**Product brief: vertical take-off reconnaissance drone**

**What and for whom**
- An unarmed, twin-boom, fixed-wing reconnaissance drone that takes off and lands vertically.
- Survey, border and rescue teams need hours of camera cover from places without a runway.

**Flight**
- Take-off mass 40 kg at most, with full fuel or batteries and a 3 kg camera payload.
- Four hours in the air at a 28 m/s cruise.
- Four minutes of hover per sortie.
- Each lifting unit must reach 1.6 times its hover thrust, for gusts.
- Manoeuvres to 3.8 g; full tail control at 40 m/s.
- If vertical landing is not possible, it lands rolling on a level strip, at 2 g on the wheels.

**Camera**
- Carries our day and thermal module: 57 × 34 × 72 mm over its ears, 12 V.
- Pans without end; tilts from 20° above the horizon to straight down.

**Field use**
- Rigged span 4 m at most.
- Packed in a van, no assembly longer than 1.6 m.
- Light rain, dust, short grass.
- Crews have petrol and a mains charger. They must refuel, recharge or swap energy stores without dismantling the airframe.

**Business**
- 60 aircraft a year.
- Works cost at most €30,000, without the camera module.

**Our shop**
- A small aircraft maker with machining, sheet-metal, wood, composite, plastics and electronics departments, and regular suppliers of mouldings, castings, forgings, printed parts, heat treatment and finishing.

---

**What the brief turns into**

At 40 kg the aircraft weighs 392 N. At 3.8 g one outer wing carries about 450 N. A 2 g landing puts 400 N on each main wheel. I size the lift structure for 200 N a rotor, and the tail for 124 N, which is full control at 40 m/s.

**Hovering and cruising want different machines**

1. **Separate lift and cruise drives.** Tilting rotors would save motors, but their pivots would carry full thrust and a jam would lose the aircraft. Four fixed lift rotors and one pusher propeller need no tilting joints.

2. **Petrol for cruise.** At an assumed lift-to-drag ratio of 10, drag is 39 N. At 28 m/s and 60% propeller efficiency that takes 1.8 kW. Four hours would need 7.2 kWh, or 36 kg of batteries at 200 Wh/kg. A 60 cm³ flat twin and a 5.6 litre tank (4.1 kg of petrol) do it instead.

3. **Batteries for hover.** Four 635 mm rotors take about 7.4 kW, or 167 A at 44.4 V. Two 16 Ah packs in series, used to 80%, last 16 × 0.8 / 167 h = 4.6 minutes. Power rises as diameter falls: 508 mm rotors would take 209 A and last 3.7 minutes, which fails.

**Finding room for five discs**

4. **Lift motors on their own pods.** On the tail booms, 355 mm from the centreline, the discs would reach within 38 mm of it and sweep the fuselage. Moving the booms out to 587 mm would widen the tail by two thirds. So separate pods sit at 587 mm. Rotor centres 1,118 mm apart lengthwise leave 65 mm ahead of the wing and 57 mm behind it.

5. **Rotors hang below.** The rear discs cross the booms in plan, so the motors are inverted and the blades pass about 90 mm underneath.

6. **Booms 710 mm apart** leave 98 mm between the 508 mm pusher and each boom. An inverted V joins their ends and needs only two control surfaces.

**A wing that fits the van**

7. **Three parts.** A half wing of 1.8 m breaks the packing limit. The centre wing is 1,260 mm long. An outer wing with its projecting joiner is about 1,430 mm.

8. **Upturned tips.** Laid flat, the 556 mm tips would give a 4.09 m span. Turned up, they give 3.62 m over the lights.

9. **Metal carries the bending.** The joiner is 30 × 2 mm 7075 tube: 450 N × 511 mm / 1,155 mm³ = 199 MPa. The centre spar, 34 × 1.8 mm, is worst at the fuselage bolts: 450 N × 1,107 mm / 1,392 mm³ = 358 MPa, against about 480 MPa yield. The weight of wing and pods relieves more than the centre panel's lift adds.

10. **Pods and booms.** The pod beam, 30 × 2 mm, sees 200 N × 501 mm / 1,155 mm³ = 87 MPa at the rear saddle. Each 25 × 1.5 mm boom takes 62 N × 996 mm / 614 mm³ = 101 MPa. The hard ribs, which join pods and fuselage to the wing, are milled from 14 to 6 mm between their bolts. A front rotor's full thrust bends them most, at the main spar: 200 N × 607 / 167 × 53 mm = 38,500 N mm, and 38,500 N mm / 800 mm³ = 48 MPa, against about 275 MPa yield. At 3.8 g a rib at the fuselage carries 745 N, which makes 745 N × 53 × 114 / 167 mm = 27 N m.

**Skins at 60 a year**

11. **Formed PC-ABS, not laminate.** Each aircraft has 17 shells and skins, so 1,020 a year. Hand-laid laminate would be lighter and stiffer, but layup and cure time on that many pieces works against €30,000. Vacuum forming needs one-sided tools, and the hatch shares the top shell's. It asks for draft and open shapes, so the bodies split into halves. Polyurethane paint protects the plastic from petrol.

12. **Other families follow the volume.** Trays and most ribs are laser-cut plywood. Tubular spars are sawn from drawn tube; the outer wings have laser-cut 7075 spar caps on a plywood web. Shapes that would need many moulds, such as tips, formers, cowl and ball, are sintered PA12. Concentrated loads go into milled 6061.

**Keeping wheels, wing and fuel apart**

13. **A ring round the tank.** Two 7075 frames join the wing bearers to a 10 mm gear plate, so the main wheels' landing loads bypass the formed belly.

14. **Sprung gear without dampers.** The main bow is 8 mm 7075. At the clamp, 400 N × 202 mm / 427 mm³ = 189 MPa, with about 50 MPa of shear from the trailing wheel.

15. **Fuel behind a full bulkhead.** Cables cross it in tight grommets. The 400 A wing-root connector lies behind it too, above the tank; it must be sealed against petrol vapour, which isn't shown yet. The filler neck stands outside the top shell, and each bay from the nose frame to the firewall has a drain.

**What each axis needs and has**

| Axis | Needs | Has |
|---|---|---|
| Lift rotor, front | 3.3 N m in hover | 3.5 rated, 7 peak |
| Pusher | 1.8 kW in cruise | 5 N m at 7,500 rpm = 3.9 kW |
| Aileron | about 0.5 N m at 40 m/s | servo 2 rated, 3 peak |
| Ruddervator | about 0.3 N m at 40 m/s | same servo |
| Throttle | about 0.5 N m, to be measured | same servo |
| Nose steering | 75 N × 0.8 × 18 mm = 1.1 N m | same servo |
| Camera pan and tilt | 0.08 N m for a balanced 3 kg at 50 mm radius, reaching 120°/s in 0.2 s | pan 0.2, tilt 0.1 rated |

The surface torques assume hinge-moment coefficients of 0.2 to 0.25. All six servos are one type, with 28 mm arms at both ends of each link. Control surfaces turn on steel pins in brass bushes, the stem in acetal bushes and the wheels on paired 626 bearings. The camera is driven directly, with a slip ring for endless pan.

**Bought parts and wiring**

- Bought: motors, controllers, rotors, engine, starter-generator, packs, servos, tyres, bearings, autopilot, radios and connectors.
- Lift current runs from the packs through a slow 400 A fuse, an arming plug and covered bus bars to the wing. The peak is 4 × 135 = 540 A for 10 s. Pulling the plug stops the rotors.
- Blind-mate connectors close as wing and booms go on. Tail leads run inside the booms, and the fuel hose leaves through the firewall.

**Making**

- Form, rout and paint shells; form the hatch on the top shell's tool.
- Laser-cut ribs, trays, frames and flat metal; roll the gear bow and nose leaf.
- Saw tubes; cross-drill booms and pod beams in jigs.
- Mill sockets, hard ribs, saddles and mounts; turn the camera housings, hubs and stem.
- Sinter formers, tips, covers and cowl; rout the cedar control surfaces.

**Assembly and service**

1. Slide the wing frames over the tank, add gear plate, firewall, tank bulkhead, nose frame and longerons, and bond them into the belly.
2. Fit landing gear, trays and harness; bond on the top shell.
3. Raise the camera from below on four screws; fit engine, cowl and propeller.
4. Bond the wing and tail in jigs, fit servos and close the skins.
5. Build each pod on its beam.
6. Bolt on the centre wing, plug in the tail, bolt on the pods, plug in the outer wings and fit the rotors.
7. Strap in the batteries, close the hatch and balance.

Eight screws free the hatch for the packs. The propeller comes off before the cowl.

**Check against the brief**

- **40 kg:** to be weighed, with only 0.3 kg in hand on the closer estimate. The budget is 31.9 kg with the camera as drawn, about 1 kg, plus 2 kg to the full payload and 4.1 kg of petrol: 38.0 kg. A piece-by-piece estimate is nearer 33.6 kg with a 1 kg camera; full payload and fuel then make 33.6 + 2 + 4.1 = 39.7 kg. Four solid hard ribs would add 4 × 0.095 = 0.38 kg and miss the limit by 0.1 kg.
- **3 kg payload:** to be tested. The four seat screws carry only 28 N each at 3.8 g; the effect on total mass is as above.
- **Four hours at 28 m/s:** to be tested. At 0.5 kg/kWh, 4.1 kg lasts 4.5 h, without reserve or generator load.
- **Four minutes of hover:** 4.6 by calculation, to be tested.
- **1.6 times thrust:** to be tested. With the balance point near x = 790 mm, a front rotor carries 105 N and should reach 190 N: 1.8. The 400 A plugs of packs and fuse and the 400 A connector at the wing root must then bear 540 A for 10 s.
- **3.8 g:** to be load tested; the centre spar has only 1.3 on yield.
- **Tail at 40 m/s:** to be tested. The booms see only 101 MPa, but they bend about 37 mm, which affects control response and flutter. The flutter speed has to be worked out before that flight.
- **Rolling landing at 2 g:** to be tested. The bow is strong enough, but there are no brakes to shorten the roll.
- **Camera module and angles:** the module fits, and the axes turn as asked: endless pan, 20° up to 90° down. The upward view is missed ahead and astern, where the fuselage hides everything more than about 8° and 3° up. Pods, lift rotors, propeller and fixed landing gear also stand in the view. A ball hung low enough to see 20° up astern would touch the ground, and abeam a pod hides about 9° to 18° up, so I ask the buyer: may the aircraft turn to bring such targets abeam and bank away from them, to see them under the pod for the few seconds before the turn takes them astern?
- **Span:** met, 3.62 m. **Packing:** met, 1.43 m.
- **Rain, dust and grass:** to be tested. The hatch has a gasket, but lift motors and controller fins stand open.
- **Refuelling and battery change:** access is met, through the outside filler and the hatch. But the two-stroke engine needs oil mixed into its petrol, and the brief gives crews only petrol, so I ask the buyer: can they carry the oil too?
- **Cost:** not costed. Formed skins, flat-cut ribs, shared tools and one servo type serve it, but parts and hours must be priced against the €30,000.

Losing one lift rotor in hover loses the aircraft, and it could fall on someone. A spare motor, rotor and controller at each corner would add 4 × 0.9 = 3.6 kg and break the mass limit. So every hover stays inside a cleared circle of 90 m radius, and the rotors are started by radio from outside it. The autopilot holds the aircraft within 5 m of the middle, at most 20 m up and at most 3 m/s, and refuses to hover in wind or gusts above 10 m/s. In hover it keeps the engine at idle, because the pusher's thrust would carry a fall further. If a rotor fails, it stops the other three within 0.5 s, which has to be proved on the ground.

The radius follows from the worst fall. In 0.5 s three rotors can add 3 × 200 N / 33.6 kg × 0.5 s = 9 m/s sideways. Thrown upward instead, the aircraft still rises at 7 m/s from 22.5 m and strikes the ground at 22 m/s, 0.5 + (7 + 22) / 9.81 = 3.5 s after the failure. Taking both together, it drifts (3 + 9 + 10) m/s × 3.5 s = 77 m; with the 5 m and half the span that makes 84 m.

While the aircraft gathers or sheds speed, the rotors still carry part of its weight outside the circle. The ground under that run must be clear too, and its length has to be worked out from trials over empty ground.

These weak spots stay open: the tank is built in; the exhaust passes through the propeller; and open strips above and below the engine baffle let some cooling air escape. The tank needs a leak test before the frames round it are bonded in, because it can't come out afterwards. A full-power ground run must show that engine and propeller stay cool enough; if not, the strips must be closed or the exhaust pipes led clear of the blades.

**Not yet ready for release**

The model that follows doesn't have the full upward view, and the length of the cleared run is not yet known. That length, the buyer's answers on the camera's view and the oil, the costing, and the open points and tests above hold up its release.

design.py (build123d, millimetres) builds the pieces and their assembly, and ends with product, the parts list, where each made piece names the folder of its shop programs. Part 1 of 5:

FILE: design.py
"""Twin-boom VTOL reconnaissance aircraft: four lift rotors, a pusher engine, an inverted-V tail and a camera ball.

Aircraft axes: x aft from the nose, y to starboard, z up from the fuselage seam. STAND sets the aircraft on its wheels.
"""
import math
from collections import defaultdict
from functools import cache

from build123d import *


# ---------------------------------------------------------------- general
BOND = 0.15  # glue line
SEAM = BOND / 2  # how far a half shell ends short of its parting plane
SEAT_GAP = 0.8  # between the wing and the shells of fuselage and pods: the wing bears on its bolted feet only
PLY, TRAY_T = 6, 4  # plywood frames and ribs, trays
TIGHT = 0.004  # of a bearing's seat, on the radius
CLEAR = {2: 2.4, 3: 3.4, 4: 4.5, 5: 5.5, 6: 6.6}  # clearance holes
PITCH = {2: 0.4, 3: 0.5, 4: 0.7, 5: 0.8, 6: 1, 10: 1.5}
DRAFT, COAT = 2, 0.04  # of the half shells at their seam; paint

# ---------------------------------------------------------------- fuselage
# station, half width, top, bottom, fullness above and below the seam
FUSELAGE = [(0, 102, 121, -78, 2.2, 2.4), (290, 102, 121, -78, 2.5, 3.2), (400, 102, 119, -78, 2.6, 3.2), (560, 102, 111, -78, 2.8, 3.2),
            (660, 102, 101, -78, 3, 3.2), (820, 101, 93, -78, 3.3, 3.2), (965, 94, 85, -78, 3.5, 3.2), (1060, 82, 75, -70, 3.4, 3.2), (1190, 52, 58, -44, 3, 3.2)]
NOSE_PLAN, NOSE_TOP, NOSE_CHIN = 280, 290, 205  # lengths over which the nose rounds off
SHELL = 2
BELLY_Z = -72
FLOOR_Z = BELLY_Z + SHELL
FIREWALL_X, COWL_END = 965, 1165
HATCH_X, HATCH_Z, HATCH_SIDE_X = (70, 540), 56, (180, 305, 430)  # the opening, and the screws along its sides
COAMING_LAP, COAMING_SEAT, COAMING_T, COAMING_JOINT, HATCH_BOSS = 8, 12, 2, 290, (8, 10)
GASKET_T = 1.5  # as squeezed
NOSE_FRAME_X, TANK_FRAME_X, FRONT_FRAME_X, REAR_FRAME_X = 143, 550, 698, 887  # front faces
LONGERON_X, LONGERON_W, RAIL_W = (90, 958), 7, 18
CHEEK_R, CHEEK_Z, CHEEK_OUTLET = 16, 6, (210, 78)
CHEEK_INLET, CHEEK_END_X = (240, 92), 1125  # 45 cm2 of inlet, and 12 mm of air between the nylon and the fins or plug caps
COWL_TOP, COWL_PEG, COWL_SCREW, BRACKET_SCREW = 80, (45, 66), (974, 9), (22, -61)
TANK_X, TANK_W, TANK_Z, TANK_R, TANK_WALL, FILLER_X = (562, 953), 162, (-53, 49), 28, 2.5, 618
TANK_GAP, FOAM_FREE = 1.5, 4 / 3  # round the tank in its frames; the tape is squeezed by a quarter
NECK_D, NECK_H, COLLAR_D, BUNG_D, BUNG_X, FEED_BORE = 46, 61, 53, 25, 750, 3  # the neck stands out of the top shell
CLUNK_X, CLUNK_SIZE = 900, (14, 18)  # on a limp line, so that it follows the fuel aft
CLUNK_Z = TANK_Z[0] + TANK_WALL + CLUNK_SIZE[0] / 2 + 0.07
DRAIN_X, DRAIN_D = (154, 562, 722, 899), 6  # at the low end of each bay
HARNESS_NOTCH = (53, 59)  # y and z of its corner in the wing frames
FUEL_HOLE, ENGINE_WAY = (22, 62), (63, 56)  # ways through the firewall
GROMMET_D, GROMMET_WALL = 7, 1.5
MAIN_LEAD, FEEDER, GENERATOR_LEAD, LOOM, THIN_LEAD = 11, 8.5, 8, 6, 3  # over the insulation: 35 mm2, 16 mm2, 3 x 4 mm2, ten cores, three cores
GROMMETS = {MAIN_LEAD: "Main grommet", GENERATOR_LEAD: "Generator grommet", LOOM: "Loom grommet", THIN_LEAD: "Lead grommet"}
BULKHEAD_WAYS = {"red": (87, 24.5, MAIN_LEAD), "black": (84, 42.5, MAIN_LEAD), "generator": (87, -24, GENERATOR_LEAD), "left wing": (-42, 93, LOOM), "right wing": (-28, 93, LOOM),
                 "throttle": (-60, 82, THIN_LEAD), "ignition": (60, 82, THIN_LEAD)}  # y, z and the cable
PITOT_Z, PITOT_WAY, STATIC_AT, SHELF_Z, SHELF_X = 12, (58, 13), (400, 17), 40, 62  # a static port: station, and angle above the seam
ARMING_AT, MASTER_AT, SWITCH_AT, LIDAR_AT = (492, -46), (276, -26), (276, 26), (492, 0)
ARMING_SIZE, ARMING_WINDOW, ARMING_SCREW, ARMING_POLE = (46, 26, 36), (40.4, 20.4), 28, 11

# ---------------------------------------------------------------- trays
TRAY_Z = PLY / 2
TRAY_TOP = TRAY_Z + TRAY_T
TRAY_SCREW_X, TRAY_SCREW_Y, TRAY_LOBE = (208, 432, 535), 73, 20  # inside the hatch opening, where a straight driver reaches
TRAY_INSET = 4  # lets the tray tilt out through the hatch
PACK_X, PACK_SIZE, STRAP_X, STRAP_W = 317, (190, 77, 62), (262, 332), 20
PACK_END, TRAY_WAY, STARTER_WAY = PACK_X + PACK_SIZE[0] / 2, (472, -70), 537
PACK_TOP, STOP_SIZE, STOP_Y, FUSE_X, FUSE_SIZE = TRAY_TOP + PACK_SIZE[2], (8, 18), 73, 360, (34, 76, 28)
BUS_X, BUS_Y, BUS_SIZE, BUS_PITCH = (461, 503), 32, (16, 56, 6), 20  # minus and plus
BUS_BASE, BUS_COVER_H, BUS_WALL = (70, 66, 5), 21, 2
BUS_Z = TRAY_TOP + BUS_BASE[2]
BUS_TOP = BUS_Z + BUS_SIZE[2]
LUG_L, LUG_D, LUG_T, LUG_OUT = 24, 13, 2.5, 57  # LUG_OUT: the angle at which the mains leave for the bulkhead
LUG_Z = BUS_TOP + LUG_D / 2
DECK_X, DECK_W, DECK_T, POST_X, POST_Y, POST_H, DAMPER_H = (416, 547), 142, 3, (421, 538), 60, 40, 8
DECK_Z = TRAY_TOP + POST_H + DAMPER_H
BOARD_X, BOARD_SIZE, BOARD_HOLES, BOARD_LIFT = 465, (76, 132, 1.6), (68, 124), 5
SOCKETS = {"supply": (-4, 60), "ignition": (20, 60), "autopilot": (32, 17), "right wing": (32, -13), "left wing": (32, -42), "throttle": (23, -60), "radio": (8, -60), "starter": (-7, -60),
           "generator": (-20, -60), "steering": (-32, -27), "master": (-32, -16), "switch": (-32, -6), "camera": (-32, 27), "backup": (-32, 44)}  # on the power board
BACKUP_AT, RADIO_AT, ANTENNA_AT, AIRSPEED_AT, RECEIVER_AT, GNSS_X = (185, -44), (38, -28), (210, 9), (163, 62), (128, -36), 88
SENSOR_X, SENSOR_SIZE = 426, (16, 28, 30)
PILOT_X, PILOT_SIZE, PILOT_HOLE_Y = 525, (40, 84, 26), 47

# ---------------------------------------------------------------- wing
WING_LE, CHORD, INCIDENCE, DIHEDRAL = (655, 94), 360, 1.5, 2
WING_FOIL = (0.14, 0.03)  # thickness and camber
SKIN, EDGE = 1.2, 1.35  # skin and half the trailing edge
CENTRE_SPAN, JOINT_GAP, OUTER_SPAN, TIP_CHORD = 630, 1.4, 860, 220
MAIN_SPAR, MAIN_TUBE = (110, 14), (34, 1.8)  # place in the section; diameter and wall
REAR_SPAR, REAR_TUBE = (250, 8), (16, 1.8)
OUTER_SPAR, OUTER_TUBE, SPAR_SPIGOT = (205, 6), (20, 1), 45  # carries the wing tip
SPAR_SHARE, SPAR_CAP, CAP_DEPTH = 0.24, (32, 20, 2), {1: 1.75, -1: 1.5}  # the outer wing's caps: share of the chord; widths at root and tip, thickness; how deep under the outside
SLEEVE_END, SLEEVE_X, SLEEVE_D, COLLAR_X = 240, ((87, 103), (104, 126)), 34, 132
STRINGER, STRINGER_SHARES, CENTRE_STRINGER, CENTRE_STRINGER_X = (3, 6), (0.42, 0.6), (3, 8), (70, 140, 185, 228)
JOINER_TUBE, JOINER_IN, JOINER_OUT, PIN_D, PIN_IN, PIN_OUT = (30, 2), 250, 216, 12, 70, 114
CONDUIT, TAIL_WAY = (163, 9, 40, 20), (272, 6, 9)  # cable holes in the ribs
ROOT_RIB_Y, CENTRE_RIB_Y, HARD_T = 35, (200, 470, 627), 14
WING_BOLT_X, FOOT_Z, FOOT_L, BOLT_SEAT_Z, LOCK_SEAT_Z = (712, 879), 70, 16, 108, 106.5
BEARER_SIZE, BEARER_SCREW_Y = (16, 96, 14), 18
POD_WINDOW = (163, 570, 70, 17)  # cable window in the lower skin
ROOT_X, ROOT_SOCKET, ROOT_NOSE, ROOT_PLUG_Z, ROOT_SCREW = 818, (64, 52, 19), (40, 36), (55.5, 80, 112), (27, 18)  # the connector under the wing
BRIDGE_W, BRIDGE_T, BRIDGE_SCREW_Y = 54, 4, 9
WING_PLUG = (32, 12, 8)  # the nose of an outer wing's plug
OUTER_RIB_S = {"root": 0, "joiner": 102, "hinge": 202, "middle": 360, "outer": 690, "tip": OUTER_SPAN - PLY}  # inboard faces
AILERON_S, AILERON_C, AILERON_R, AILERON_Z = (210, OUTER_SPAN - 2), 62, 9.5, 5
COVE, WEB_T = 5.5, 3  # the skins end this far before a hinge line
# winglet: distance along it from its root, leading edge, trailing edge, thickness
WINGLET = [(0, 140, 360, 0.14), (80, 156, 360, 0.135), (150, 177, 360, 0.13), (200, 201, 360, 0.12), (252, 236, 362, 0.11), (300, 260, 367, 0.1),
           (344, 274, 373, 0.1), (430, 301, 380, 0.09), (530, 340, 388, 0.09), (556, 370, 390, 0.12)]
WINGLET_FLAT, WINGLET_R, WINGLET_TURN, WINGLET_JOINT = 252, 60, 88, 245
NAV_LIGHT_S, STROBE_S, LIGHT_D, LIGHT_STEM = 26, 368, 14, 6

# ---------------------------------------------------------------- pods and lift rotors
POD_Y = 587
# station, half width, top, bottom, fullness
POD = [(200, 49, 62, -36, 2.4), (250, 49, 78, -36, 2.6), (300, 48, 84, -30, 2.7), (400, 38, 86, -6, 2.8), (500, 30, 87, 16, 3), (600, 29, 87, 20, 3), (960, 29, 87, 20, 3),
       (1150, 30, 80, 17, 3), (1260, 36, 72, 10, 2.9), (1355, 47, 60, -12, 2.7), (1420, 48, 42, -22, 2.6), (1480, 44, 18, -8, 2.4)]
POD_NOSE, POD_TAIL, POD_WALL = 52, 50, 1.5
WELL_Z = (-4, 2)  # the shells are cut open below these heights, round the motors
ROTOR_X, ROTOR_D, ROTOR_PITCH = (272, 1390), 635, 203
ROTOR_PARKED = {"front left": 110, "front right": 114, "rear left": 146, "rear right": 46}
BEAM_Z, BEAM_TUBE, MOTOR_Z = 42, (30, 2), 23
MOUNT_REACH, MOUNT_GRIP, MOUNT_W, MOUNT_T, MOUNT_H, MOUNT_EYE = 75, 30, 38, 7, 37, 18
MOTOR_D, MOTOR_H, MOTOR_PCD, HUB_H, HUB_PCD, CAP_T = 78, 38, 40, 14, 22, 4
SADDLE_R = 18.5
FORMER_X = {"nose": 392, "middle": (610, 950), "tail": 1262}
FORMER_T, FORMER_RIM, FORMER_BOSS = 4, 4.5, 8
SEAL_T, SEAL_SQUEEZE = 1.5, 0.16  # rubber washers under the screws of pod shells and hatch
ESC_X, ESC_SIZE, ESC_FOOT, CRADLE_H = (490, 1070), (72, 34, 26), (42, 11), 17
ESC_WELL = (84, 76)  # length, and the height above which the shells are cut open round the fins
JUNCTION_X, JUNCTION_SIZE, LEAD_Z = 815, (72, 44, 21), 19.5

# ---------------------------------------------------------------- booms and tail
BOOM_Y, BOOM_Z, BOOM_TUBE = 355, 88, (25, 1.5)
BOOM_X, SOCKET_D, SOCKET_END, BOOM_BOLT_X = (940, 2051), 31, 1040, 1028
SOCKET_RIB, SOCKET_BLOCK, SOCKET_CHIN = (88, 8), (236, 32), (250, 277)  # where the rib and the block begin, and their widths; the ramp down to the round
BOOM_SLOT_X, BOOM_SLOT = 253, (350, 67)  # in the lower skin; middle and reach of the ellipse in the upper
RECEPTACLE, RECEPTACLE_NOSE, BOOM_WAY = (16, 6), (10, 8), (10, 18)  # diameter and depth
DOWEL, DOWEL_HOLE, FIN_DOWEL_X, FAIRING_R = (4, 8), 4.1, 45, 16.6  # the dowel clocks a bonded tube
TAIL_X, TAIL_C, TAIL_SLOPE, APEX_R = 1981, 222, 39, 35
TAIL_FOIL, TAIL_SKIN, TAIL_EDGE = (0.12, 0), 1, 1.15
TAIL_S = (72, 436)  # the skins, measured down a panel from the ridge
TAIL_SPAR_X, TAIL_TUBE, TAIL_SPIGOT, TAIL_WAYS = 108, (12, 1), 12, (88, 132)
RUDDER_C, RUDDER_R = 54, 7.8
FIN_H, FIN_ROOT, FIN_TIP = 170, (2, 176), (124, 176)
PANEL_L = BOOM_Y / math.cos(math.radians(TAIL_SLOPE))
RIDGE_Z = BOOM_Z + BOOM_Y * math.tan(math.radians(TAIL_SLOPE))

# ---------------------------------------------------------------- servos and links
SERVO_POCKET, SERVO_HOLES, SERVO_SHIFT = (40.6, 20.6), (48, 10), 10  # standard 40 x 20 servo
ARM_R, ARM_FACE, BALL_W, HORN_T, HORN_W = 28, 17, 6, 3, 12
LINK_PLANE = ARM_FACE + BALL_W / 2
AILERON_ROD, RUDDER_ROD, SHORT_ROD = 70, 92, 58
HINGE_PIN, BUSH_D, BUSH_FLANGE, END_GAP = (4, 30), 7, (10, 1.8), 2
WINDOW, COVER_LAP, COVER_T, COVER_SCREW_X = (-44, 22, -26, 30), 5, 1.6, (-50, 44)  # about the servo shaft and the link's plane; the servo draws out of its rib and drops through
COVER_THREAD, COVER_FOOT, COVER_GAP = 12, 5.8, 0.3

# ---------------------------------------------------------------- landing gear
MAIN_AXLE, MAIN_D, NOSE_AXLE, NOSE_D, TYRE_W = (944, -295), 90, (142, -252), 112, 24
HUB_D, HUB_W, SPACER_L, WHEEL_BEARING = 58, 22, 5, (6, 19, 6)
SPOKE_HOLES, SPOKE_HOLE_D, SPOKE_PCD = 5, 11, 35
BOW_X, BOW_T = 850, 8
BOW = [(55, 0), (70, 35), (80, 0), (150, 55), (34, 0)]  # from the middle out: (length, 0) straight, (radius, angle) bent
BOW_EDGES = [(-20, 20), (-20, 20), (-19, 19), (-8, 22), (27, 53), (30, 54)]  # front and rear edge at each end of these
KNUCKLE_X, KNUCKLE_SCREWS, KNUCKLE_HOLE, ARM_T = 892, (9, 31), 6.1, 10  # two M6 in close holes
CLAMP_Y, CLAMP_SIZE, CLAMP_BOLT_X = 42, (72, 16, 14), 28
GEAR_PLATE_W, GEAR_PLATE_T, GEAR_SCREW_Y, GEAR_THREAD = 112, 10, 50, 12
STEM_X, STEM_D, STEM_FOOT, STEM_Z, STEM_SCREW_X = 124, 10, (26, 22), (-97, 24), 7.5
STEM_END, STEM_CLIP = 4, (8, 16, 1)  # above the steering arm; groove, outside and thickness of a DIN 6799 clip
BLOCK_Z, BLOCK_W, BLOCK_SCREW, STEM_BUSH = (-40, 8), 56, (22, 15), (14, 12, 18, 2)
LEAF_T, LEAF_W, LEAF_R, LEAF_TURN, LEAF_TAIL = 5, 26, 43, 142, 15
FORK_T, FORK_CHEEK, FORK_CROWN, FORK_L, FORK_SCREW_X = 12, 6, 61, 88, (69, 81)

# ---------------------------------------------------------------- engine
THRUST_Z, PUSHER_X, PUSHER_D, PUSHER_PITCH, PUSHER_HUB, PUSHER_ANGLE = 5, 1188, 508, 356, 22, -38
ENGINE_SQUARE, ISOLATOR_L, PLATE_T, STANDOFF_L, ENGINE_FLANGE = 80, 25, 5, 53.5, 6
ISOLATOR_STUD, FIREWALL_NUT_D = 7.5, 7
BAFFLE_T, BAFFLE_GAP, BAFFLE_Z, BAFFLE_WINDOW, CARBURETTOR_WAY = 1.5, 4, (-46, 55), (64, 60, 62), (32, 70)  # a window: its middle, width and height
PLATE_X = FIREWALL_X + ISOLATOR_L
ENGINE_X = PLATE_X + PLATE_T + STANDOFF_L + BAFFLE_T
SPINNER_D, SPINNER_L, WASHER_T = 36, 34, 4

# ---------------------------------------------------------------- camera ball
CAMERA_X, CAMERA_Z, BALL_R, YOKE_R, CAMERA_HOLE = 370, -106, 51, 53, 114
BALL_SIDE, BALL_WALL, BALL_FACE, GLASS_D, BALL_SCREW, CAMERA_EAR = 35, 2.5, 42, 50, (16, 39), 32
YOKE_TOP, AXLE_SEAT, AXLE_PCD, SHAFT_PCD = 58, 45, 19, 28.5
PAN_BEARING, TILT_BEARING, PAN_MOTOR, TILT_MOTOR = (17, 26, 5), (10, 19, 5), (42, 28, 12), (35, 24, 8)
HOUSING_D, HOUSING_PCD, FLANGE_PCD, FLANGE_TOP, CAMERA_DAMPER, CAMERA_DAMPER_H, CAMERA_PLATE_T = 58, 50, 67, 9, (54, 42), 25, 3
TEE_NUT_D = 4.2  # the hole for an M3 tee nut
CAMERA_OPENING, SEAT_X, SEAT_W, SEAT_T, SEAT_SCREW = (130, 106), (22, 85), 120, 3, (76, 42)  # the camera drops out of the belly on its two seats


# ================================================================ curves and surfaces
def sin(angle):
    return math.sin(math.radians(angle))


def cos(angle):
    return math.cos(math.radians(angle))


def polar(radius, angle):
    return radius * cos(angle), radius * sin(angle)


def corners(x, y):
    return [(i * x, j * y) for i in (-1, 1) for j in (-1, 1)]


def faired(rows, x):
    """The row at station x, on curves that pass through the given rows and never overshoot them."""
    k = min(max(sum(row[0] <= x for row in rows) - 1, 0), len(rows) - 2)
    step = rows[k + 1][0] - rows[k][0]
    t, out = (x - rows[k][0]) / step, []
    for i in range(1, len(rows[0])):
        before, rate, after = ((rows[j + 1][i] - rows[j][i]) / (rows[j + 1][0] - rows[j][0]) for j in (max(k - 1, 0), k, min(k + 1, len(rows) - 2)))
        p, q = (2 * rate * other / (rate + other) if rate * other > 0 else 0 for other in (before, after))
        out.append((1 + 2 * t) * (1 - t) ** 2 * rows[k][i] + t * t * (3 - 2 * t) * rows[k + 1][i] + step * t * (1 - t) * ((1 - t) * p - t * q))
    return out


def rounding(distance, length):
    """What is left of a size at this distance from an end that rounds off over length."""
    return math.sqrt(1 - (1 - min(max(distance, 1e-4) / length, 1)) ** 2)


def arch(half, high, fullness, turn):
    """A point of a half section, turn 0 to 180; its sides lean in by the draft."""
    r = (abs(cos(turn)) ** fullness + abs(sin(turn)) ** fullness) ** (-1 / fullness)
    return (half - sin(DRAFT) * abs(high) * r * sin(turn)) * r * cos(turn), high * r * sin(turn)


def upper_hull(x, turn):
    half, top, _, fullness, _ = faired(FUSELAGE, x)
    return x, *arch(half * rounding(x, NOSE_PLAN), top * rounding(x, NOSE_TOP), fullness, turn)


def lower_hull(x, turn):
    half, _, bottom, _, fullness = faired(FUSELAGE, x)
    return x, *arch(half * rounding(x, NOSE_PLAN), bottom * rounding(x, NOSE_CHIN), fullness, turn)


def pod_hull(x, turn):
    half, top, bottom, fullness = faired(POD, x)
    left = rounding(x - POD[0][0], POD_NOSE) * rounding(POD[-1][0] - x, POD_TAIL)
    z, y = arch((top - bottom) / 2 * left, half * left, fullness, turn)
    return x, y, (top + bottom) / 2 + z


def inward(hull, x, turn):
    """The unit normal that points into a hull."""
    here = Vector(hull(x, turn))
    normal = (Vector(hull(x + 0.01, turn)) - here).cross(Vector(hull(x, min(turn + 0.1, 180))) - Vector(hull(x, max(turn - 0.1, 0)))).normalized()
    return normal if normal.dot((Vector(hull(x, 0)) + Vector(hull(x, 180))) / 2 - here) > 0 else -normal


@cache
def under(hull, x, turn, wall):
    """The point at station x that lies one wall inside a hull."""
    station = x
    for _ in range(3 if wall else 0):
        normal = inward(hull, station, turn)
        station = x - wall * normal.X
    point = Vector(hull(station, turn)) + (normal * wall if wall else Vector())
    return x, point.Y, point.Z


def hoop(hull, x, wall=0, count=16):
    """Points of a half section, from seam to seam."""
    points = [under(hull, x, 180 * k / count, wall) for k in range(count + 1)]
    for k in (0, -1):
        points[k] = (x, 0, points[k][2]) if hull is pod_hull else (x, points[k][1], 0)
    return points


def curve(points):
    return Edge.make_spline([Vector(p) for p in points], parameters=list(range(len(points))))


def hull_stations(hull, wall, past):
    """Stations that crowd toward the rounded ends."""
    if hull is pod_hull:
        start, end = POD[0][0] + wall + 0.3, POD[-1][0] - wall - 0.3
        return [start + (end - start) * (1 - cos(180 * k / 56)) / 2 for k in range(57)]
    return [wall + (FIREWALL_X + past - wall) * ((k + 0.7) / 36.7) ** 2 for k in range(37)]


@cache
def half_body(hull, wall=0):
    """A half hull as a solid; with wall, the room inside it, which reaches past the seam and an open end."""
    way, short = {upper_hull: ((0, 0, -1), 2 * SEAM), lower_hull: ((0, 0, 1), 0), pod_hull: ((0, -1, 0), SEAM)}[hull]
    beyond, wires = Vector(way) * (0.4 if wall else -short), []
    for x in hull_stations(hull, wall, bool(wall)):
        first, *between, last = hoop(hull, x, wall)
        ends = Vector(first) + beyond, Vector(last) + beyond
        wires.append(Wire([curve([ends[0], *between, ends[1]]), Edge.make_line(*ends)]))
    return Solid.make_loft(wires)


def block(x, y, z):
    """A box between two values on each axis."""
    return Solid.make_box(x[1] - x[0], y[1] - y[0], z[1] - z[0], Plane((x[0], y[0], z[0])))


def rod(start, end, d):
    start, end = Vector(start), Vector(end)
    return Solid.make_cylinder(d / 2, (end - start).length, Plane(start, z_dir=end - start))


def aimed(point, way, x_dir=None):
    """The place at point whose z axis runs along way."""
    return Location(Plane(point, x_dir=x_dir, z_dir=way))


def foil(chord, shape, side, inset=0, edge=EDGE, end=1.0):
    """Points (x, z) along the upper (side 1) or lower surface of a four-digit section, from the nose to end x chord."""
    thick, camber = shape

    def point(u):
        t = u * u
        half = 5 * thick * (0.2969 * u - 0.126 * t - 0.3516 * t ** 2 + 0.2843 * t ** 3 - 0.1036 * t ** 4)
        line = camber * (1 - ((t - 0.4) / (0.4 if t < 0.4 else 0.6)) ** 2)
        return chord * t, chord * (line + side * half) + side * edge * t

    points = [(inset, 0)]
    for k in range(1, 21):
        u = math.sqrt(end) * k / 20
        (x, z), (x1, z1) = point(u), point(u + 1e-5)
        run = math.hypot(x1 - x, z1 - z)
        points.append((x + side * inset * (z1 - z) / run * (k < 20), z - side * inset * (x1 - x) / run))
    return points


def foil_wire(chord, shape, inset=0, edge=EDGE, end=1.0, lead=0):
    """A whole section in the XZ plane."""
    upper, lower = ([(lead + x, 0, z) for x, z in foil(chord, shape, side, inset, edge, end)] for side in (1, -1))
    return Wire([curve(upper[::-1] + lower[1:]), Edge.make_line(lower[-1], upper[-1])])


def hollow_wire(chord, shape, wall, edge, lead=0):
    """The room inside a thin printed section, which keeps a solid nose and trailing edge."""
    upper, lower = ([(lead + x, 0, z) for x, z in foil(chord, shape, side, wall, edge, 0.82)[5:]] for side in (1, -1))
    return Wire([curve(upper), Edge.make_line(upper[-1], lower[-1]), curve(lower), Edge.make_line(lower[0], upper[0])])


def foil_height(chord, shape, side, x, edge=EDGE):
    return foil(chord, shape, side, 0, edge, x / chord)[-1][1]


def skin_wire(chord, shape, side, wall, edge=EDGE, lead=0):
    """One skin's section in the XZ plane."""
    outer, inner = ([(lead + x, 0, z) for x, z in [(inset, side * SEAM), *foil(chord, shape, side, inset, edge)[1:]]] for inset in (0, wall))
    return Wire([curve(outer), Edge.make_line(outer[-1], inner[-1]), curve(inner), Edge.make_line(inner[0], outer[0])])


def flat(wire):
    """An XZ outline as a face for a sketch."""
    return Face(Plane.XZ.to_local_coords(wire))


def outer_chord(s):
    return CHORD + (TIP_CHORD - CHORD) * s / OUTER_SPAN


def pitched(x, z):
    """A point of the wing's section in aircraft axes, from the leading edge."""
    return x * cos(INCIDENCE) + z * sin(INCIDENCE), z * cos(INCIDENCE) - x * sin(INCIDENCE)


def seat_line():
    """The wing's underside with its clearance, in aircraft axes."""
    return [(WING_LE[0] + x, WING_LE[1] + z) for x, z in (pitched(*p) for p in foil(CHORD, WING_FOIL, -1, -SEAT_GAP, end=1.004))]


def wing_seat():
    """What the wing takes out of the fuselage and the pods as it is set on them; it runs out in a curve behind the trailing edge."""
    line = [Vector(x, -150, z) for x, z in seat_line()]
    run_out = Edge.make_tangent_arc(line[-1], curve(line) % 1, line[-1] + (10, 0, 10))
    above = Wire.make_polygon([run_out @ 1, run_out @ 1 + (0, 0, 100), (line[0].X, -150, 200), line[0]], close=False)
    return Solid.extrude(Face(Wire([curve(line), run_out, *above.edges()])), (0, 300, 0))


def turned(profile):
    """A piece revolved about z from corners (r, z)."""
    with BuildPart() as piece:
        with BuildSketch(Plane.XZ):
            Polygon(*profile, align=None)
        revolve(axis=Axis.Z)
    return piece.part


def ring_profile(bore, outside, low, high, edge=0.3):
    r, big = bore / 2, outside / 2
    return [(r + edge, low), (big - edge, low), (big, low + edge), (big, high - edge), (big - edge, high), (r + edge, high), (r, high - edge), (r, low + edge)]


def tube(size, start, end, plane):
    """A length of tube along the plane's normal."""
    with BuildPart() as piece:
        with BuildSketch(plane.offset(start)):
            Circle(size[0] / 2)
            Circle(size[0] / 2 - size[1], mode=Mode.SUBTRACT)
        extrude(amount=end - start)
    return piece.part


def cylinder_at(place, d, start, end):
    """A round bar along the z axis of a place."""
    return place * rod((0, 0, start), (0, 0, end), d)


def blind_thread(at, way, d, depth):
    """A tapped blind hole: the thread, the tap drill's run-on and its point."""
    core, deep = (d - PITCH[d]) / 2, depth + 3 * PITCH[d]
    return aimed(at, way) * turned([(0, 0), (d / 2, 0), (d / 2, depth), (core, depth), (core, deep), (0, deep + 0.6 * core)])


def other_hand(piece):
    with BuildPart() as mirrored:
        add(mirror(piece, Plane.XZ, mode=Mode.PRIVATE))
    return mirrored.part


ALONG_Y = Plane((0, 0, 0), x_dir=(1, 0, 0), z_dir=(0, 1, 0))
ON_BASE = (Align.CENTER, Align.CENTER, Align.MIN)
WING = Pos(WING_LE[0], 0, WING_LE[1]) * Rot(0, INCIDENCE, 0)
OUTER = Pos(0, CENTRE_SPAN + JOINT_GAP, 0) * Rot(DIHEDRAL, 0, 0)  # an outer wing in the centre wing's axes
PANEL = Pos(TAIL_X, 0, RIDGE_Z) * Rot(-TAIL_SLOPE, 0, 0)  # the right tail panel; y runs from the ridge down to the boom


# ================================================================ fuselage
ARMING_SCREWS = [(ARMING_AT[0] + side * ARMING_SCREW, ARMING_AT[1]) for side in (-1, 1)]
BELLY_HOLES = [((STEM_X, 0), 18), (MASTER_AT, 6.2), (SWITCH_AT, 6.2), *(((x, 0), DRAIN_D) for x in DRAIN_X), *((at, CLEAR[3]) for at in ARMING_SCREWS),
               *(((CAMERA_X + x, y), CLEAR[3]) for x, y in corners(*SEAT_SCREW)), *(((BOW_X + x, y), CLEAR[6]) for x, y in corners(CLAMP_BOLT_X, CLAMP_Y))]
LIDAR_WINDOW = (16.4, 36.4)


def belly_openings():
    with BuildSketch() as openings:
        with Locations((CAMERA_X, 0)):
            Circle(CAMERA_HOLE / 2)
            RectangleRounded(*CAMERA_OPENING, 11)
        with Locations(ARMING_AT):
            RectangleRounded(*ARMING_WINDOW, 4)
        with Locations(LIDAR_AT):
            RectangleRounded(*LIDAR_WINDOW, 3.5)
        for at, d in BELLY_HOLES:
            with Locations(at):
                Circle(d / 2)
    return openings.sketch


def make_belly():
    with BuildPart() as belly:
        add(half_body(lower_hull))
        add(block((0, 1100), (-120, 120), (-100, BELLY_Z)), mode=Mode.SUBTRACT)
        add(half_body(lower_hull, SHELL) - block((0, 1100), (-120, 120), (-100, FLOOR_Z)), mode=Mode.SUBTRACT)
        extrude(Pos(0, 0, BELLY_Z - 1) * belly_openings(), amount=10, mode=Mode.SUBTRACT)
    return belly.part


@cache
def upper_shell():
    return half_body(upper_hull) - half_body(upper_hull, SHELL)


def on_shell(x, turn):
    """A place on the top shell, z out of the skin."""
    return aimed(upper_hull(x, turn), -inward(upper_hull, x, turn))


STATIC_PORTS = [on_shell(STATIC_AT[0], turn) for turn in (STATIC_AT[1], 180 - STATIC_AT[1])]


def hatch_zone(inset):
    """The hatch opening, so much smaller all round."""
    return block((HATCH_X[0] + inset, HATCH_X[1] - inset), (-120, 120), (HATCH_Z + inset, 150))


def make_top_shell():
    with BuildPart() as shell:
        add(upper_shell())
        add(hatch_zone(0), mode=Mode.SUBTRACT)
        add(wing_seat(), mode=Mode.SUBTRACT)
        add(rod((FILLER_X, 0, 80), (FILLER_X, 0, 130), COLLAR_D), mode=Mode.SUBTRACT)
        add([rod((-5, 0, PITOT_Z), (12, 0, PITOT_Z), 4.2), *(cylinder_at(port, 4.2, -5, 2) for port in STATIC_PORTS)], mode=Mode.SUBTRACT)
    return shell.part


def hatch_screws():
    """In the middle of the seat: one at each end, and a row along each side."""
    middle = COAMING_SEAT / 2
    screws = [on_shell(HATCH_X[0] + middle, 90), on_shell(HATCH_X[1] - middle, 90)]
    for x in HATCH_SIDE_X:
        turn = min((k / 2 for k in range(180)), key=lambda turn: abs(upper_hull(x, turn)[2] - HATCH_Z - middle - 1))
        screws += [on_shell(x, turn), on_shell(x, 180 - turn)]
    return screws


def make_hatch():
    with BuildPart() as hatch:
        add(upper_shell())
        add(block((HATCH_X[0] + 0.6, HATCH_X[1] - 0.6), (-120, 120), (HATCH_Z + 0.05, 150)), mode=Mode.INTERSECT)
        with Locations(*hatch_screws()):
            Cylinder(CLEAR[3] / 2, 12, mode=Mode.SUBTRACT)
    return hatch.part


def hatch_lug(start, end):
    """Half of the coaming: bonded under the rim of the opening, it runs on as the gasket's seat. The hatch is screwed down onto its bosses."""
    with BuildPart() as lug:
        add(half_body(upper_hull, SHELL + 0.1) & hatch_zone(-COAMING_LAP))
        add(hatch_zone(COAMING_SEAT), mode=Mode.SUBTRACT)
        add(half_body(upper_hull, SHELL + GASKET_T + COAMING_T), mode=Mode.SUBTRACT)
        add(hatch_zone(0) - half_body(upper_hull, SHELL + GASKET_T), mode=Mode.SUBTRACT)
        add(block((start, end), (-120, 120), (0, 150)), mode=Mode.INTERSECT)
        screws = [screw for screw in hatch_screws() if start < screw.position.X < end]
        add([cylinder_at(screw, HATCH_BOSS[0], -HATCH_BOSS[1], -SHELL - 0.2) for screw in screws])
        add([cylinder_at(screw, 4, 1 - HATCH_BOSS[1], 0) for screw in screws], mode=Mode.SUBTRACT)
    return lug.part


def make_front_hatch_lug():
    return hatch_lug(0, COAMING_JOINT - SEAM)


def make_rear_hatch_lug():
    return hatch_lug(COAMING_JOINT + SEAM, TANK_FRAME_X)


def hull_wire(x, wall):
    return Wire([curve(hoop(hull, x, wall)) if hull is upper_hull else curve([hoop(upper_hull, x, wall)[0], *hoop(hull, x, wall)[1:-1], hoop(upper_hull, x, wall)[-1]])
                 for hull in (upper_hull, lower_hull)])


def inside_width(x):
    """Half the width inside the fuselage over the longerons' height, less the glue line."""
    return under(upper_hull, x, 0, SHELL + BOND)[1] - 0.15


def frame_blank(x, top, notch):
    """A bulkhead's outline, with notches for the longerons; its sketch has y to the right and z up."""
    tight = x if x < NOSE_PLAN else x + PLY
    with BuildSketch() as blank:
        add(Face(Plane.YZ.offset(tight).to_local_coords(hull_wire(tight, SHELL + BOND))))
        with Locations((0, (top + FLOOR_Z + BOND) / 2)):
            Rectangle(300, top - FLOOR_Z - BOND, mode=Mode.INTERSECT)
        if notch:
            edge = min(inside_width(x), inside_width(x + PLY)) - notch - BOND
            with Locations((edge + 20, 0), (-edge - 20, 0)):
                Rectangle(40, PLY + 2 * BOND, mode=Mode.SUBTRACT)
    return blank.sketch


BLOCK_SCREWS = [(y, sum(BLOCK_Z) / 2 + z) for y, z in corners(*BLOCK_SCREW)]


def make_nose_frame():
    with BuildPart() as frame:
        with BuildSketch(Plane.YZ):
            add(frame_blank(NOSE_FRAME_X, HATCH_Z - COAMING_LAP - 2, RAIL_W))
            with Locations((28, 27), (-28, 27)):
                RectangleRounded(28, 18, 5, mode=Mode.SUBTRACT)  # steering rod
            with Locations((0, STEM_Z[1] - SET_SCREW_Z), PITOT_WAY):
                Circle(3, mode=Mode.SUBTRACT)  # for the key of the steering arm's set screw, and the pitot hose
            with Locations((-50, -18), (50, -18)):
                RectangleRounded(24, 40, 8, mode=Mode.SUBTRACT)
            with Locations(*BLOCK_SCREWS):
                Circle(CLEAR[4] / 2, mode=Mode.SUBTRACT)
        extrude(amount=PLY)
    return frame.part


def make_tank_frame():  # a full bulkhead, bonded all round, between the electrics and the fuel; every cable passes in a tight grommet
    with BuildPart() as frame:
        with BuildSketch(Plane.YZ):
            add(frame_blank(TANK_FRAME_X, 150, RAIL_W))
            for y, z, d in BULKHEAD_WAYS.values():
                with Locations((y, z)):
                    Circle(d / 2 + GROMMET_WALL, mode=Mode.SUBTRACT)
        extrude(amount=PLY)
    return frame.part


def round_tank(gap):
    """The tank's section, so much larger all round."""
    with BuildSketch() as section:
        with Locations((0, sum(TANK_Z) / 2)):
            RectangleRounded(TANK_W + 2 * gap, TANK_Z[1] - TANK_Z[0] + 2 * gap, TANK_R + gap)
    return section.sketch


def harness_notch(inset=0):
    with BuildSketch() as notch:
        with Locations((HARNESS_NOTCH[0] + inset, HARNESS_NOTCH[1] + inset)):
            RectangleRounded(60, 40, 6 - inset, align=Align.MIN)
    return notch.sketch


BEARER_SCREWS = [(side * BEARER_SCREW_Y, FOOT_Z - BEARER_SIZE[2] / 2) for side in (-1, 1)]
GEAR_SCREWS = [(side * GEAR_SCREW_Y, FLOOR_Z + GEAR_PLATE_T / 2) for side in (-1, 1)]


def wing_frame(x):
    """A ring round the tank that ties a wing bearer to the gear plate."""
    with BuildPart() as frame:
        with BuildSketch(Plane.YZ):
            add(frame_blank(x, FOOT_Z + 5, LONGERON_W))
            add([round_tank(TANK_GAP), harness_notch(), Rot(0, 180, 0) * harness_notch()], mode=Mode.SUBTRACT)
            with Locations(*BEARER_SCREWS, *GEAR_SCREWS):
                Circle(CLEAR[4] / 2, mode=Mode.SUBTRACT)
        extrude(amount=PLY)
    return frame.part


def make_front_wing_frame():
    return wing_frame(FRONT_FRAME_X)


def make_rear_wing_frame():
    return wing_frame(REAR_FRAME_X)


ENGINE_BOLTS = [(y, THRUST_Z + z) for y, z in corners(ENGINE_SQUARE / 2, ENGINE_SQUARE / 2)]
FIREWALL_HOLES = [*((at, FIREWALL_NUT_D) for at in ENGINE_BOLTS), *(((side * COWL_PEG[0], COWL_PEG[1]), 6.3) for side in (-1, 1)),
                  *(((side * BRACKET_SCREW[0], BRACKET_SCREW[1]), CLEAR[4]) for side in (-1, 1)), (FUEL_HOLE, 8), (ENGINE_WAY, 14), ((-ENGINE_WAY[0], ENGINE_WAY[1]), 8)]


def make_firewall():
    with BuildPart() as wall:
        with BuildSketch(Plane.YZ):
            add(frame_blank(FIREWALL_X - PLY, COWL_TOP, 0))
            for at, d in FIREWALL_HOLES:
                with Locations(at):
                    Circle(d / 2, mode=Mode.SUBTRACT)
        extrude(amount=PLY)
    return wall.part


def make_longeron():  # laps the seam and carries the battery tray
    wide_end = TANK_FRAME_X + PLY + 2

    def edge(start, end, inset):
        return [(x, inside_width(x) - inset) for x in (start + (end - start) * k / 16 for k in range(17))]

    outside, rail, strip = edge(*LONGERON_X, 0.05), edge(LONGERON_X[0], wide_end, RAIL_W), edge(wide_end, LONGERON_X[1], LONGERON_W)
    with BuildPart() as longeron:
        with BuildSketch():
            with BuildLine():
                Spline(*edge(LONGERON_X[0], wide_end, 0.05), *edge(wide_end, LONGERON_X[1], 0.05)[1:])
                Spline(*rail)
                Spline(*strip)
                Line(outside[0], rail[0])
                Line(rail[-1], strip[0])
                Line(outside[-1], strip[-1])
            make_face()
            with Locations(*((x, y + 2.5) for x, y in tray_screws())):
                SlotCenterToCenter(5, TRAY_LOBE, rotation=90)
            with Locations(*tray_screws()):
                Circle(2.1, mode=Mode.SUBTRACT)
        extrude(amount=PLY / 2, both=True)
    return longeron.part


def tray_screws():
    return [(x, TRAY_SCREW_Y) for x in TRAY_SCREW_X]


def servo_cutout(hole):
    """Pocket and screw holes of a servo whose shaft is at the origin and whose case runs along +x."""
    with BuildSketch() as cutout:
        with Locations((SERVO_SHIFT, 0)):
            RectangleRounded(*SERVO_POCKET, 1)
            with GridLocations(*SERVO_HOLES, 2, 2):
                Circle(hole / 2)
    return cutout.sketch


def servo_screws(place):
    """The four screw holes of a servo at that place."""
    return [(place * Pos(SERVO_SHIFT + x, y)).position for x, y in corners(SERVO_HOLES[0] / 2, SERVO_HOLES[1] / 2)]


STEERING_SERVO_X = STEM_X + SHORT_ROD
POSTS = [(x, side * POST_Y) for x in POST_X for side in (-1, 1)]


def make_battery_tray():
    start, end = NOSE_FRAME_X + PLY + 0.5, TANK_FRAME_X - 0.5
    side = [(x, inside_width(x) - TRAY_INSET) for x in (start + (end - start) * k / 10 for k in range(11))]
    with BuildPart() as tray:
        with BuildSketch():
            with BuildLine():
                Spline(*side)
                Spline(*((x, -y) for x, y in side))
                for x, y in (side[0], side[-1]):
                    Line((x, y), (x, -y))
            make_face()
            with Locations((STEERING_SERVO_X, 0)):
                add(servo_cutout(CLEAR[3]), mode=Mode.SUBTRACT)
            with Locations(*((x, i * y) for x, y in tray_screws() for i in (-1, 1)), *POSTS):
                Circle(CLEAR[3] / 2, mode=Mode.SUBTRACT)
            with Locations(*((x, i * (PACK_SIZE[1] + 1.5)) for x in STRAP_X for i in (-1, 1))):
                SlotOverall(STRAP_W + 6, 4, mode=Mode.SUBTRACT)
            with Locations((CAMERA_X + 8, 0), (STRAP_X[0] + 35, 0)):
                RectangleRounded(40, 110, 12, mode=Mode.SUBTRACT)
            with Locations((192, 48), TRAY_WAY):
                RectangleRounded(36, 20, 8, mode=Mode.SUBTRACT)  # cable ways
            for y, wide in ((-29, 46), (40, 24)):
                with Locations((PACK_END + 14, y)):
                    RectangleRounded(24, wide, 5, mode=Mode.SUBTRACT)
            with Locations(ARMING_AT):
                RectangleRounded(2 * ARMING_POLE + MAIN_LEAD + 4, 2 * MAIN_LEAD + 2, 6, mode=Mode.SUBTRACT)
            with Locations((STARTER_WAY, BUS_Y)):
                Circle(4, mode=Mode.SUBTRACT)
        extrude(amount=TRAY_T)
    return tray.part


BOARD_SCREWS = [(BOARD_X + x, y) for x, y in corners(BOARD_HOLES[0] / 2, BOARD_HOLES[1] / 2)]
PILOT_SCREWS = [(PILOT_X, side * PILOT_HOLE_Y) for side in (-1, 1)]


def make_avionics_deck():
    with BuildPart() as deck:
        with BuildSketch():
            with Locations((sum(DECK_X) / 2, 0)):
                RectangleRounded(DECK_X[1] - DECK_X[0], DECK_W, 8)
            with Locations((BOARD_X, 0)):
                RectangleRounded(50, 100, 10, mode=Mode.SUBTRACT)
            with Locations((DECK_X[0], 0)):
                RectangleRounded(18, 2 * POST_Y - 16, 5, mode=Mode.SUBTRACT)  # the leads that go forward drop here
            with Locations(*POSTS, *BOARD_SCREWS, *PILOT_SCREWS):
                Circle(CLEAR[3] / 2, mode=Mode.SUBTRACT)
        extrude(amount=DECK_T)
    return deck.part


def make_nose_shelf():
    with BuildPart() as shelf:
        with BuildSketch():
            Polygon((0, -60), (0, 60), (SHELF_X - NOSE_FRAME_X, 42), (SHELF_X - NOSE_FRAME_X, -42), align=None)
            fillet(vertices().sort_by(Axis.X)[:2], 12)
            with Locations((STEM_X - NOSE_FRAME_X + 3, ARM_R / 2 - 1)):
                RectangleRounded(26, ARM_R + 22, 6, mode=Mode.SUBTRACT)  # tools reach the stem's clip and the ball link
        extrude(amount=TRAY_T)
    return shelf.part


def make_pack_stop():  # keeps the packs, and with them the balance, from shifting
    with BuildPart() as stop:
        with BuildSketch():
            RectangleRounded(*STOP_SIZE, 1)
        extrude(amount=PLY)
    return stop.part


BUS_TERMINALS, BUS_SCREW_Y = ((-BUS_PITCH, 6), (0, 5), (BUS_PITCH, 6)), (-BUS_PITCH / 2 + 0.5, BUS_PITCH / 2 - 0.5)  # place and thread: in, branch, out
BUS_MIDDLE, BUS_COVER_SCREWS = sum(BUS_X) / 2, [(0, -BUS_PITCH), (0, BUS_PITCH)]
BUS_LEADS = {"black in": (BUS_X[0], -BUS_PITCH, 180), "black branch": (BUS_X[0], 0, 180), "black": (BUS_X[0], BUS_PITCH, LUG_OUT),
             "red in": (BUS_X[1], -BUS_PITCH, -90), "red branch": (BUS_X[1], 0, 0), "red": (BUS_X[1], BUS_PITCH, LUG_OUT)}


def on_terminal(name):
    """The place on a bus bar where a lug lies; x runs along its lead."""
    x, y, turn = BUS_LEADS[name]
    return Pos(x, BUS_Y + y, BUS_TOP) * Rot(0, 0, turn)


def make_bus_bar():
    with BuildPart() as bar:
        with BuildSketch():
            RectangleRounded(*BUS_SIZE[:2], 4)
            for y, d in (*BUS_TERMINALS, *((y, CLEAR[3]) for y in BUS_SCREW_Y)):
                with Locations((0, y)):
                    Circle(d / 2, mode=Mode.SUBTRACT)
        extrude(amount=BUS_SIZE[2])
    return bar.part


def make_bus_base():  # keeps the bars off the wood, with a wall between them; its top is on the origin
    with BuildPart() as base:
        with BuildSketch():
            RectangleRounded(*BUS_BASE[:2], 4)
            with Locations(*((x - BUS_MIDDLE, y) for x in BUS_X for y in BUS_SCREW_Y)):
                Circle(2, mode=Mode.SUBTRACT)
        extrude(amount=-BUS_BASE[2])
        with Locations(*((x - BUS_MIDDLE, 0) for x in BUS_X)):
            Cylinder(3.5, 4, mode=Mode.SUBTRACT)
        with BuildSketch():
            Rectangle(3, 2 * BUS_PITCH)
            with Locations(*BUS_COVER_SCREWS):
                Circle(4)
                Circle(2, mode=Mode.SUBTRACT)
        extrude(amount=BUS_COVER_H)
    return base.part


def make_bus_cover():
    with BuildPart() as cover:
        with BuildSketch():
            RectangleRounded(*BUS_BASE[:2], 4)
            with Locations(*BUS_COVER_SCREWS):
                Circle(CLEAR[3] / 2, mode=Mode.SUBTRACT)
        extrude(amount=BUS_COVER_H + BUS_WALL)
        with BuildSketch():
            RectangleRounded(BUS_BASE[0] - 2 * BUS_WALL, BUS_BASE[1] - 2 * BUS_WALL, 4 - BUS_WALL)
            for x, y, turn in BUS_LEADS.values():
                with Locations(Pos(x - BUS_MIDDLE, y) * Rot(0, 0, turn)):
                    Rectangle(LUG_L + 6, LUG_D + 1, align=(Align.MIN, Align.CENTER))
        extrude(amount=BUS_COVER_H, mode=Mode.SUBTRACT)
    return cover.part


def make_power_board():
    with BuildPart() as board:
        with BuildSketch():
            RectangleRounded(*BOARD_SIZE[:2], 3)
            with GridLocations(*BOARD_HOLES, 2, 2):
                Circle(1.6, mode=Mode.SUBTRACT)
        extrude(amount=BOARD_SIZE[2])
    return board.part


def make_wing_bearer():
    with BuildPart() as bearer:
        with BuildSketch():
            RectangleRounded(*BEARER_SIZE[:2], 3)
            with Locations((0, -ROOT_RIB_Y), (0, ROOT_RIB_Y)):
                Circle(3, mode=Mode.SUBTRACT)
            with Locations((0, -BRIDGE_SCREW_Y), (0, BRIDGE_SCREW_Y)):
                Circle(1.5, mode=Mode.SUBTRACT)
        extrude(amount=-BEARER_SIZE[2])
        for side in (-1, 1):
            add(rod((-10, side * BEARER_SCREW_Y, -BEARER_SIZE[2] / 2), (10, side * BEARER_SCREW_Y, -BEARER_SIZE[2] / 2), 4), mode=Mode.SUBTRACT)
    return bearer.part


BRIDGE_SCREWS = [(x, side * BRIDGE_SCREW_Y) for x in WING_BOLT_X for side in (-1, 1)]
ROOT_SCREWS = [(ROOT_X + x, y) for x, y in corners(*ROOT_SCREW)]


def make_socket_bridge():  # lies on both wing bearers and holds the root socket under the wing's plug
    with BuildPart() as bridge:
        with BuildSketch():
            with Locations((sum(WING_BOLT_X) / 2, 0)):
                RectangleRounded(WING_BOLT_X[1] - WING_BOLT_X[0] + BEARER_SIZE[0] - 2, BRIDGE_W, 4)
            with Locations((ROOT_X, 0)):
                RectangleRounded(ROOT_NOSE[0] + 3, ROOT_NOSE[1] + 3, 4, mode=Mode.SUBTRACT)
            with Locations((BUNG_X, 0)):
                RectangleRounded(50, 36, 12, mode=Mode.SUBTRACT)
            with Locations(*BRIDGE_SCREWS, *ROOT_SCREWS):
                Circle(CLEAR[3] / 2, mode=Mode.SUBTRACT)
        extrude(amount=BRIDGE_T)
    return bridge.part


def tank_body(inset=0):
    with BuildPart() as body:
        Box(TANK_X[1] - TANK_X[0] - 2 * inset, TANK_W - 2 * inset, TANK_Z[1] - TANK_Z[0] - 2 * inset)
        fillet(edges(), TANK_R - inset)
        with Locations((FILLER_X - sum(TANK_X) / 2, 0, 0)):
            Cylinder(NECK_D / 2 - inset, (TANK_Z[1] - TANK_Z[0]) / 2 + NECK_H - inset, align=ON_BASE)
        fillet([edge for edge in edges().filter_by(GeomType.CIRCLE) if edge.is_closed and edge.center().Z < (TANK_Z[1] - TANK_Z[0]) / 2 + 1], 3 + inset)
        fillet(edges().group_by(Axis.Z)[-1], 6 - inset)
    return body.part


def make_tank():  # 5.6 litres
    with BuildPart() as tank:
        add(tank_body())
        add(tank_body(TANK_WALL), mode=Mode.SUBTRACT)
        with Locations(*((x - sum(TANK_X) / 2, 0, 0) for x in (FILLER_X, BUNG_X))):
            Cylinder(BUNG_D / 2, 150, align=ON_BASE, mode=Mode.SUBTRACT)
    return tank.part


def make_tank_pad():  # a buffer at each end of the tank
    with BuildPart() as pad:
        with BuildSketch(Plane.YZ):
            RectangleRounded(60, 44, 6)
        extrude(amount=TANK_X[0] - TANK_FRAME_X - PLY)
    return pad.part


def cheeks(size, wall):
    """The section through both cheeks, so far inside the skin."""
    with BuildSketch() as section:
        with Locations((0, CHEEK_Z)):
            RectangleRounded(size[0] - 2 * wall, size[1] - 2 * wall, CHEEK_R - wall)
    return section.sketch


def cowl_body(wall):
    start, end = FIREWALL_X + 0.3 - bool(wall), COWL_END + bool(wall)
    with BuildPart() as body:
        add(Solid.make_loft([hull_wire(start + (end - start) * k / 8, wall) for k in range(9)]))
        add(block((900, 1200), (-120, 120), (BELLY_Z + wall, COWL_TOP - wall)), mode=Mode.INTERSECT)
        loft([Plane.YZ.offset(x) * cheeks(size, wall) for x, size in ((start, CHEEK_INLET), (CHEEK_END_X, CHEEK_INLET), (end, CHEEK_OUTLET))], ruled=True)
    return body.part

def make_cowl():
    with BuildPart() as cowl:
        add(cowl_body(0))
        add(cowl_body(SHELL), mode=Mode.SUBTRACT)
        for side in (-1, 1):  # pegs into the firewall and two screws from below
            y, z = side * COWL_PEG[0], COWL_PEG[1]
            add(block((FIREWALL_X + 0.3, FIREWALL_X + 12), (y - 5, y + 5), (z - 5, COWL_TOP - 1)))
            add(aimed((FIREWALL_X + 1, y, z), (-1, 0, 0)) * turned([(0, 0), (3, 0), (3, 7), (2, 8), (0, 8)]))
            add(rod((COWL_SCREW[0], side * COWL_SCREW[1], BELLY_Z - 2), (COWL_SCREW[0], side * COWL_SCREW[1], FLOOR_Z + 2), CLEAR[4]), mode=Mode.SUBTRACT)
    return cowl.part


BRACKET_SIZE = (16, 56, 16)


def make_cowl_bracket():
    with BuildPart() as bracket:
        with BuildSketch():
            with Locations((BRACKET_SIZE[0] / 2, 0)):
                RectangleRounded(*BRACKET_SIZE[:2], 2)
            with Locations(*((COWL_SCREW[0] - FIREWALL_X, side * COWL_SCREW[1]) for side in (-1, 1))):
                Circle(2, mode=Mode.SUBTRACT)
        extrude(amount=BRACKET_SIZE[2])
        for side in (-1, 1):
            y, z = side * BRACKET_SCREW[0], BRACKET_SCREW[1] - FLOOR_Z
            add(rod((-1, y, z), (20, y, z), 4), mode=Mode.SUBTRACT)
    return bracket.part


# ================================================================ centre wing
def from_lead(x, z):
    """Aircraft station and height, measured from the wing's leading edge."""
    return x - WING_LE[0], z - WING_LE[1]


def along_chord(x, z):
    """How far along the chord a point in aircraft axes lies."""
    return round((WING.inverse() * Pos(x, 0, z)).position.X, 1)


def boom_slot(side):
    """Where a boom socket comes out through the upper (1) or lower skin."""
    with BuildSketch() as slot:
        with Locations((BOOM_SLOT[0] if side > 0 else BOOM_SLOT_X, 0)):
            if side > 0:
                Ellipse(BOOM_SLOT[1], SOCKET_D / 2 + 0.4)
                Rectangle(100, SOCKET_D + 0.8, align=(Align.MIN, Align.CENTER))
            else:
                RectangleRounded(200, SOCKET_BLOCK[1] + 0.6, 3.5, align=(Align.MIN, Align.CENTER))
    return slot.sketch


def centre_skin_cutouts(side):
    """Openings of the upper (1) or lower skin, in plan."""
    with BuildSketch() as cutouts:
        for hand in (-1, 1):
            with Locations((0, hand * BOOM_Y)):
                add(boom_slot(side))
            bolts = [(along_chord(x, 115 if side > 0 else 77), hand * y) for x in WING_BOLT_X for y in (ROOT_RIB_Y, POD_Y)]
            if side > 0:
                with Locations(*bolts):
                    Circle(6)
                with Locations((REAR_SPAR[0], hand * POD_Y)):
                    Circle(4.5)
            else:
                with Locations(*bolts):
                    RectangleRounded(FOOT_L + 8, HARD_T + 3, 3.5)
                with Locations((POD_WINDOW[0], hand * POD_WINDOW[1])):
                    RectangleRounded(*POD_WINDOW[2:], 6)
        if side < 0:
            with Locations((along_chord(ROOT_X, 77), 0)):
                RectangleRounded(ROOT_NOSE[0] + 2, ROOT_NOSE[1] + 2, 4)
    return cutouts.sketch


def centre_skin(side):
    with BuildPart() as skin:
        with BuildSketch(Plane.XZ):
            add(flat(skin_wire(CHORD, WING_FOIL, side, SKIN)))
        extrude(amount=CENTRE_SPAN, both=True)
        extrude(centre_skin_cutouts(side), amount=50, both=True, mode=Mode.SUBTRACT)
    return skin.part


def make_centre_upper_skin():
    return centre_skin(1)


def make_centre_lower_skin():
    return centre_skin(-1)


def centre_rib_blank(inset=BOND):
    """The section inside the skins, with the holes for spars and cables."""
    with BuildSketch() as blank:
        add(flat(foil_wire(CHORD, WING_FOIL, SKIN + inset, end=0.92)))
        for at, size in ((MAIN_SPAR, MAIN_TUBE), (REAR_SPAR, REAR_TUBE)):
            with Locations(at):
                Circle(size[0] / 2 + 0.1, mode=Mode.SUBTRACT)
        with Locations(CONDUIT[:2]):
            RectangleRounded(*CONDUIT[2:], 6, mode=Mode.SUBTRACT)
        with Locations(TAIL_WAY[:2]):
            Circle(TAIL_WAY[2] / 2, mode=Mode.SUBTRACT)
    return blank.sketch


CENTRE_STRINGER_Y = ROOT_RIB_Y + HARD_T / 2 + BOND, POD_Y - HARD_T / 2 - BOND


def stringer_top(x):
    return round(min(foil_height(CHORD, WING_FOIL, 1, x + side * CENTRE_STRINGER[0] / 2) for side in (-1, 1)) - SKIN - BOND, 2)


def strip_of_wood(size, length):
    """It lies along x and stands on z = 0."""
    with BuildPart() as strip:
        with BuildSketch(Plane.XZ):
            Rectangle(length, size[1], align=Align.MIN)
        extrude(amount=size[0] / 2, both=True)
    return strip.part


def make_centre_stringer():  # keeps the upper skin from buckling
    return strip_of_wood(CENTRE_STRINGER, CENTRE_STRINGER_Y[1] - CENTRE_STRINGER_Y[0])


def make_centre_rib():
    with BuildPart() as rib:
        with BuildSketch(Plane.XZ):
            add(centre_rib_blank())
            with Locations((56, 7)):
                SlotOverall(50, 22, mode=Mode.SUBTRACT)
            with Locations((210, 6)):
                SlotOverall(36, 16, mode=Mode.SUBTRACT)
            with Locations(*((x, stringer_top(x) - CENTRE_STRINGER[1] - BOND) for x in CENTRE_STRINGER_X)):
                Rectangle(CENTRE_STRINGER[0] + 2 * BOND, 20, align=(Align.CENTER, Align.MIN), mode=Mode.SUBTRACT)
        extrude(amount=PLY / 2, both=True)
    return rib.part


HARD_RIB_X = (36, 285)  # ends of the milled rib
HARD_WEB_X, HARD_WEB = (70, 211), 6  # between its bolts it is milled as thin as a wooden rib; 48 MPa at full rotor thrust
LOCK_X = round(pitched(*REAR_SPAR)[0], 1)
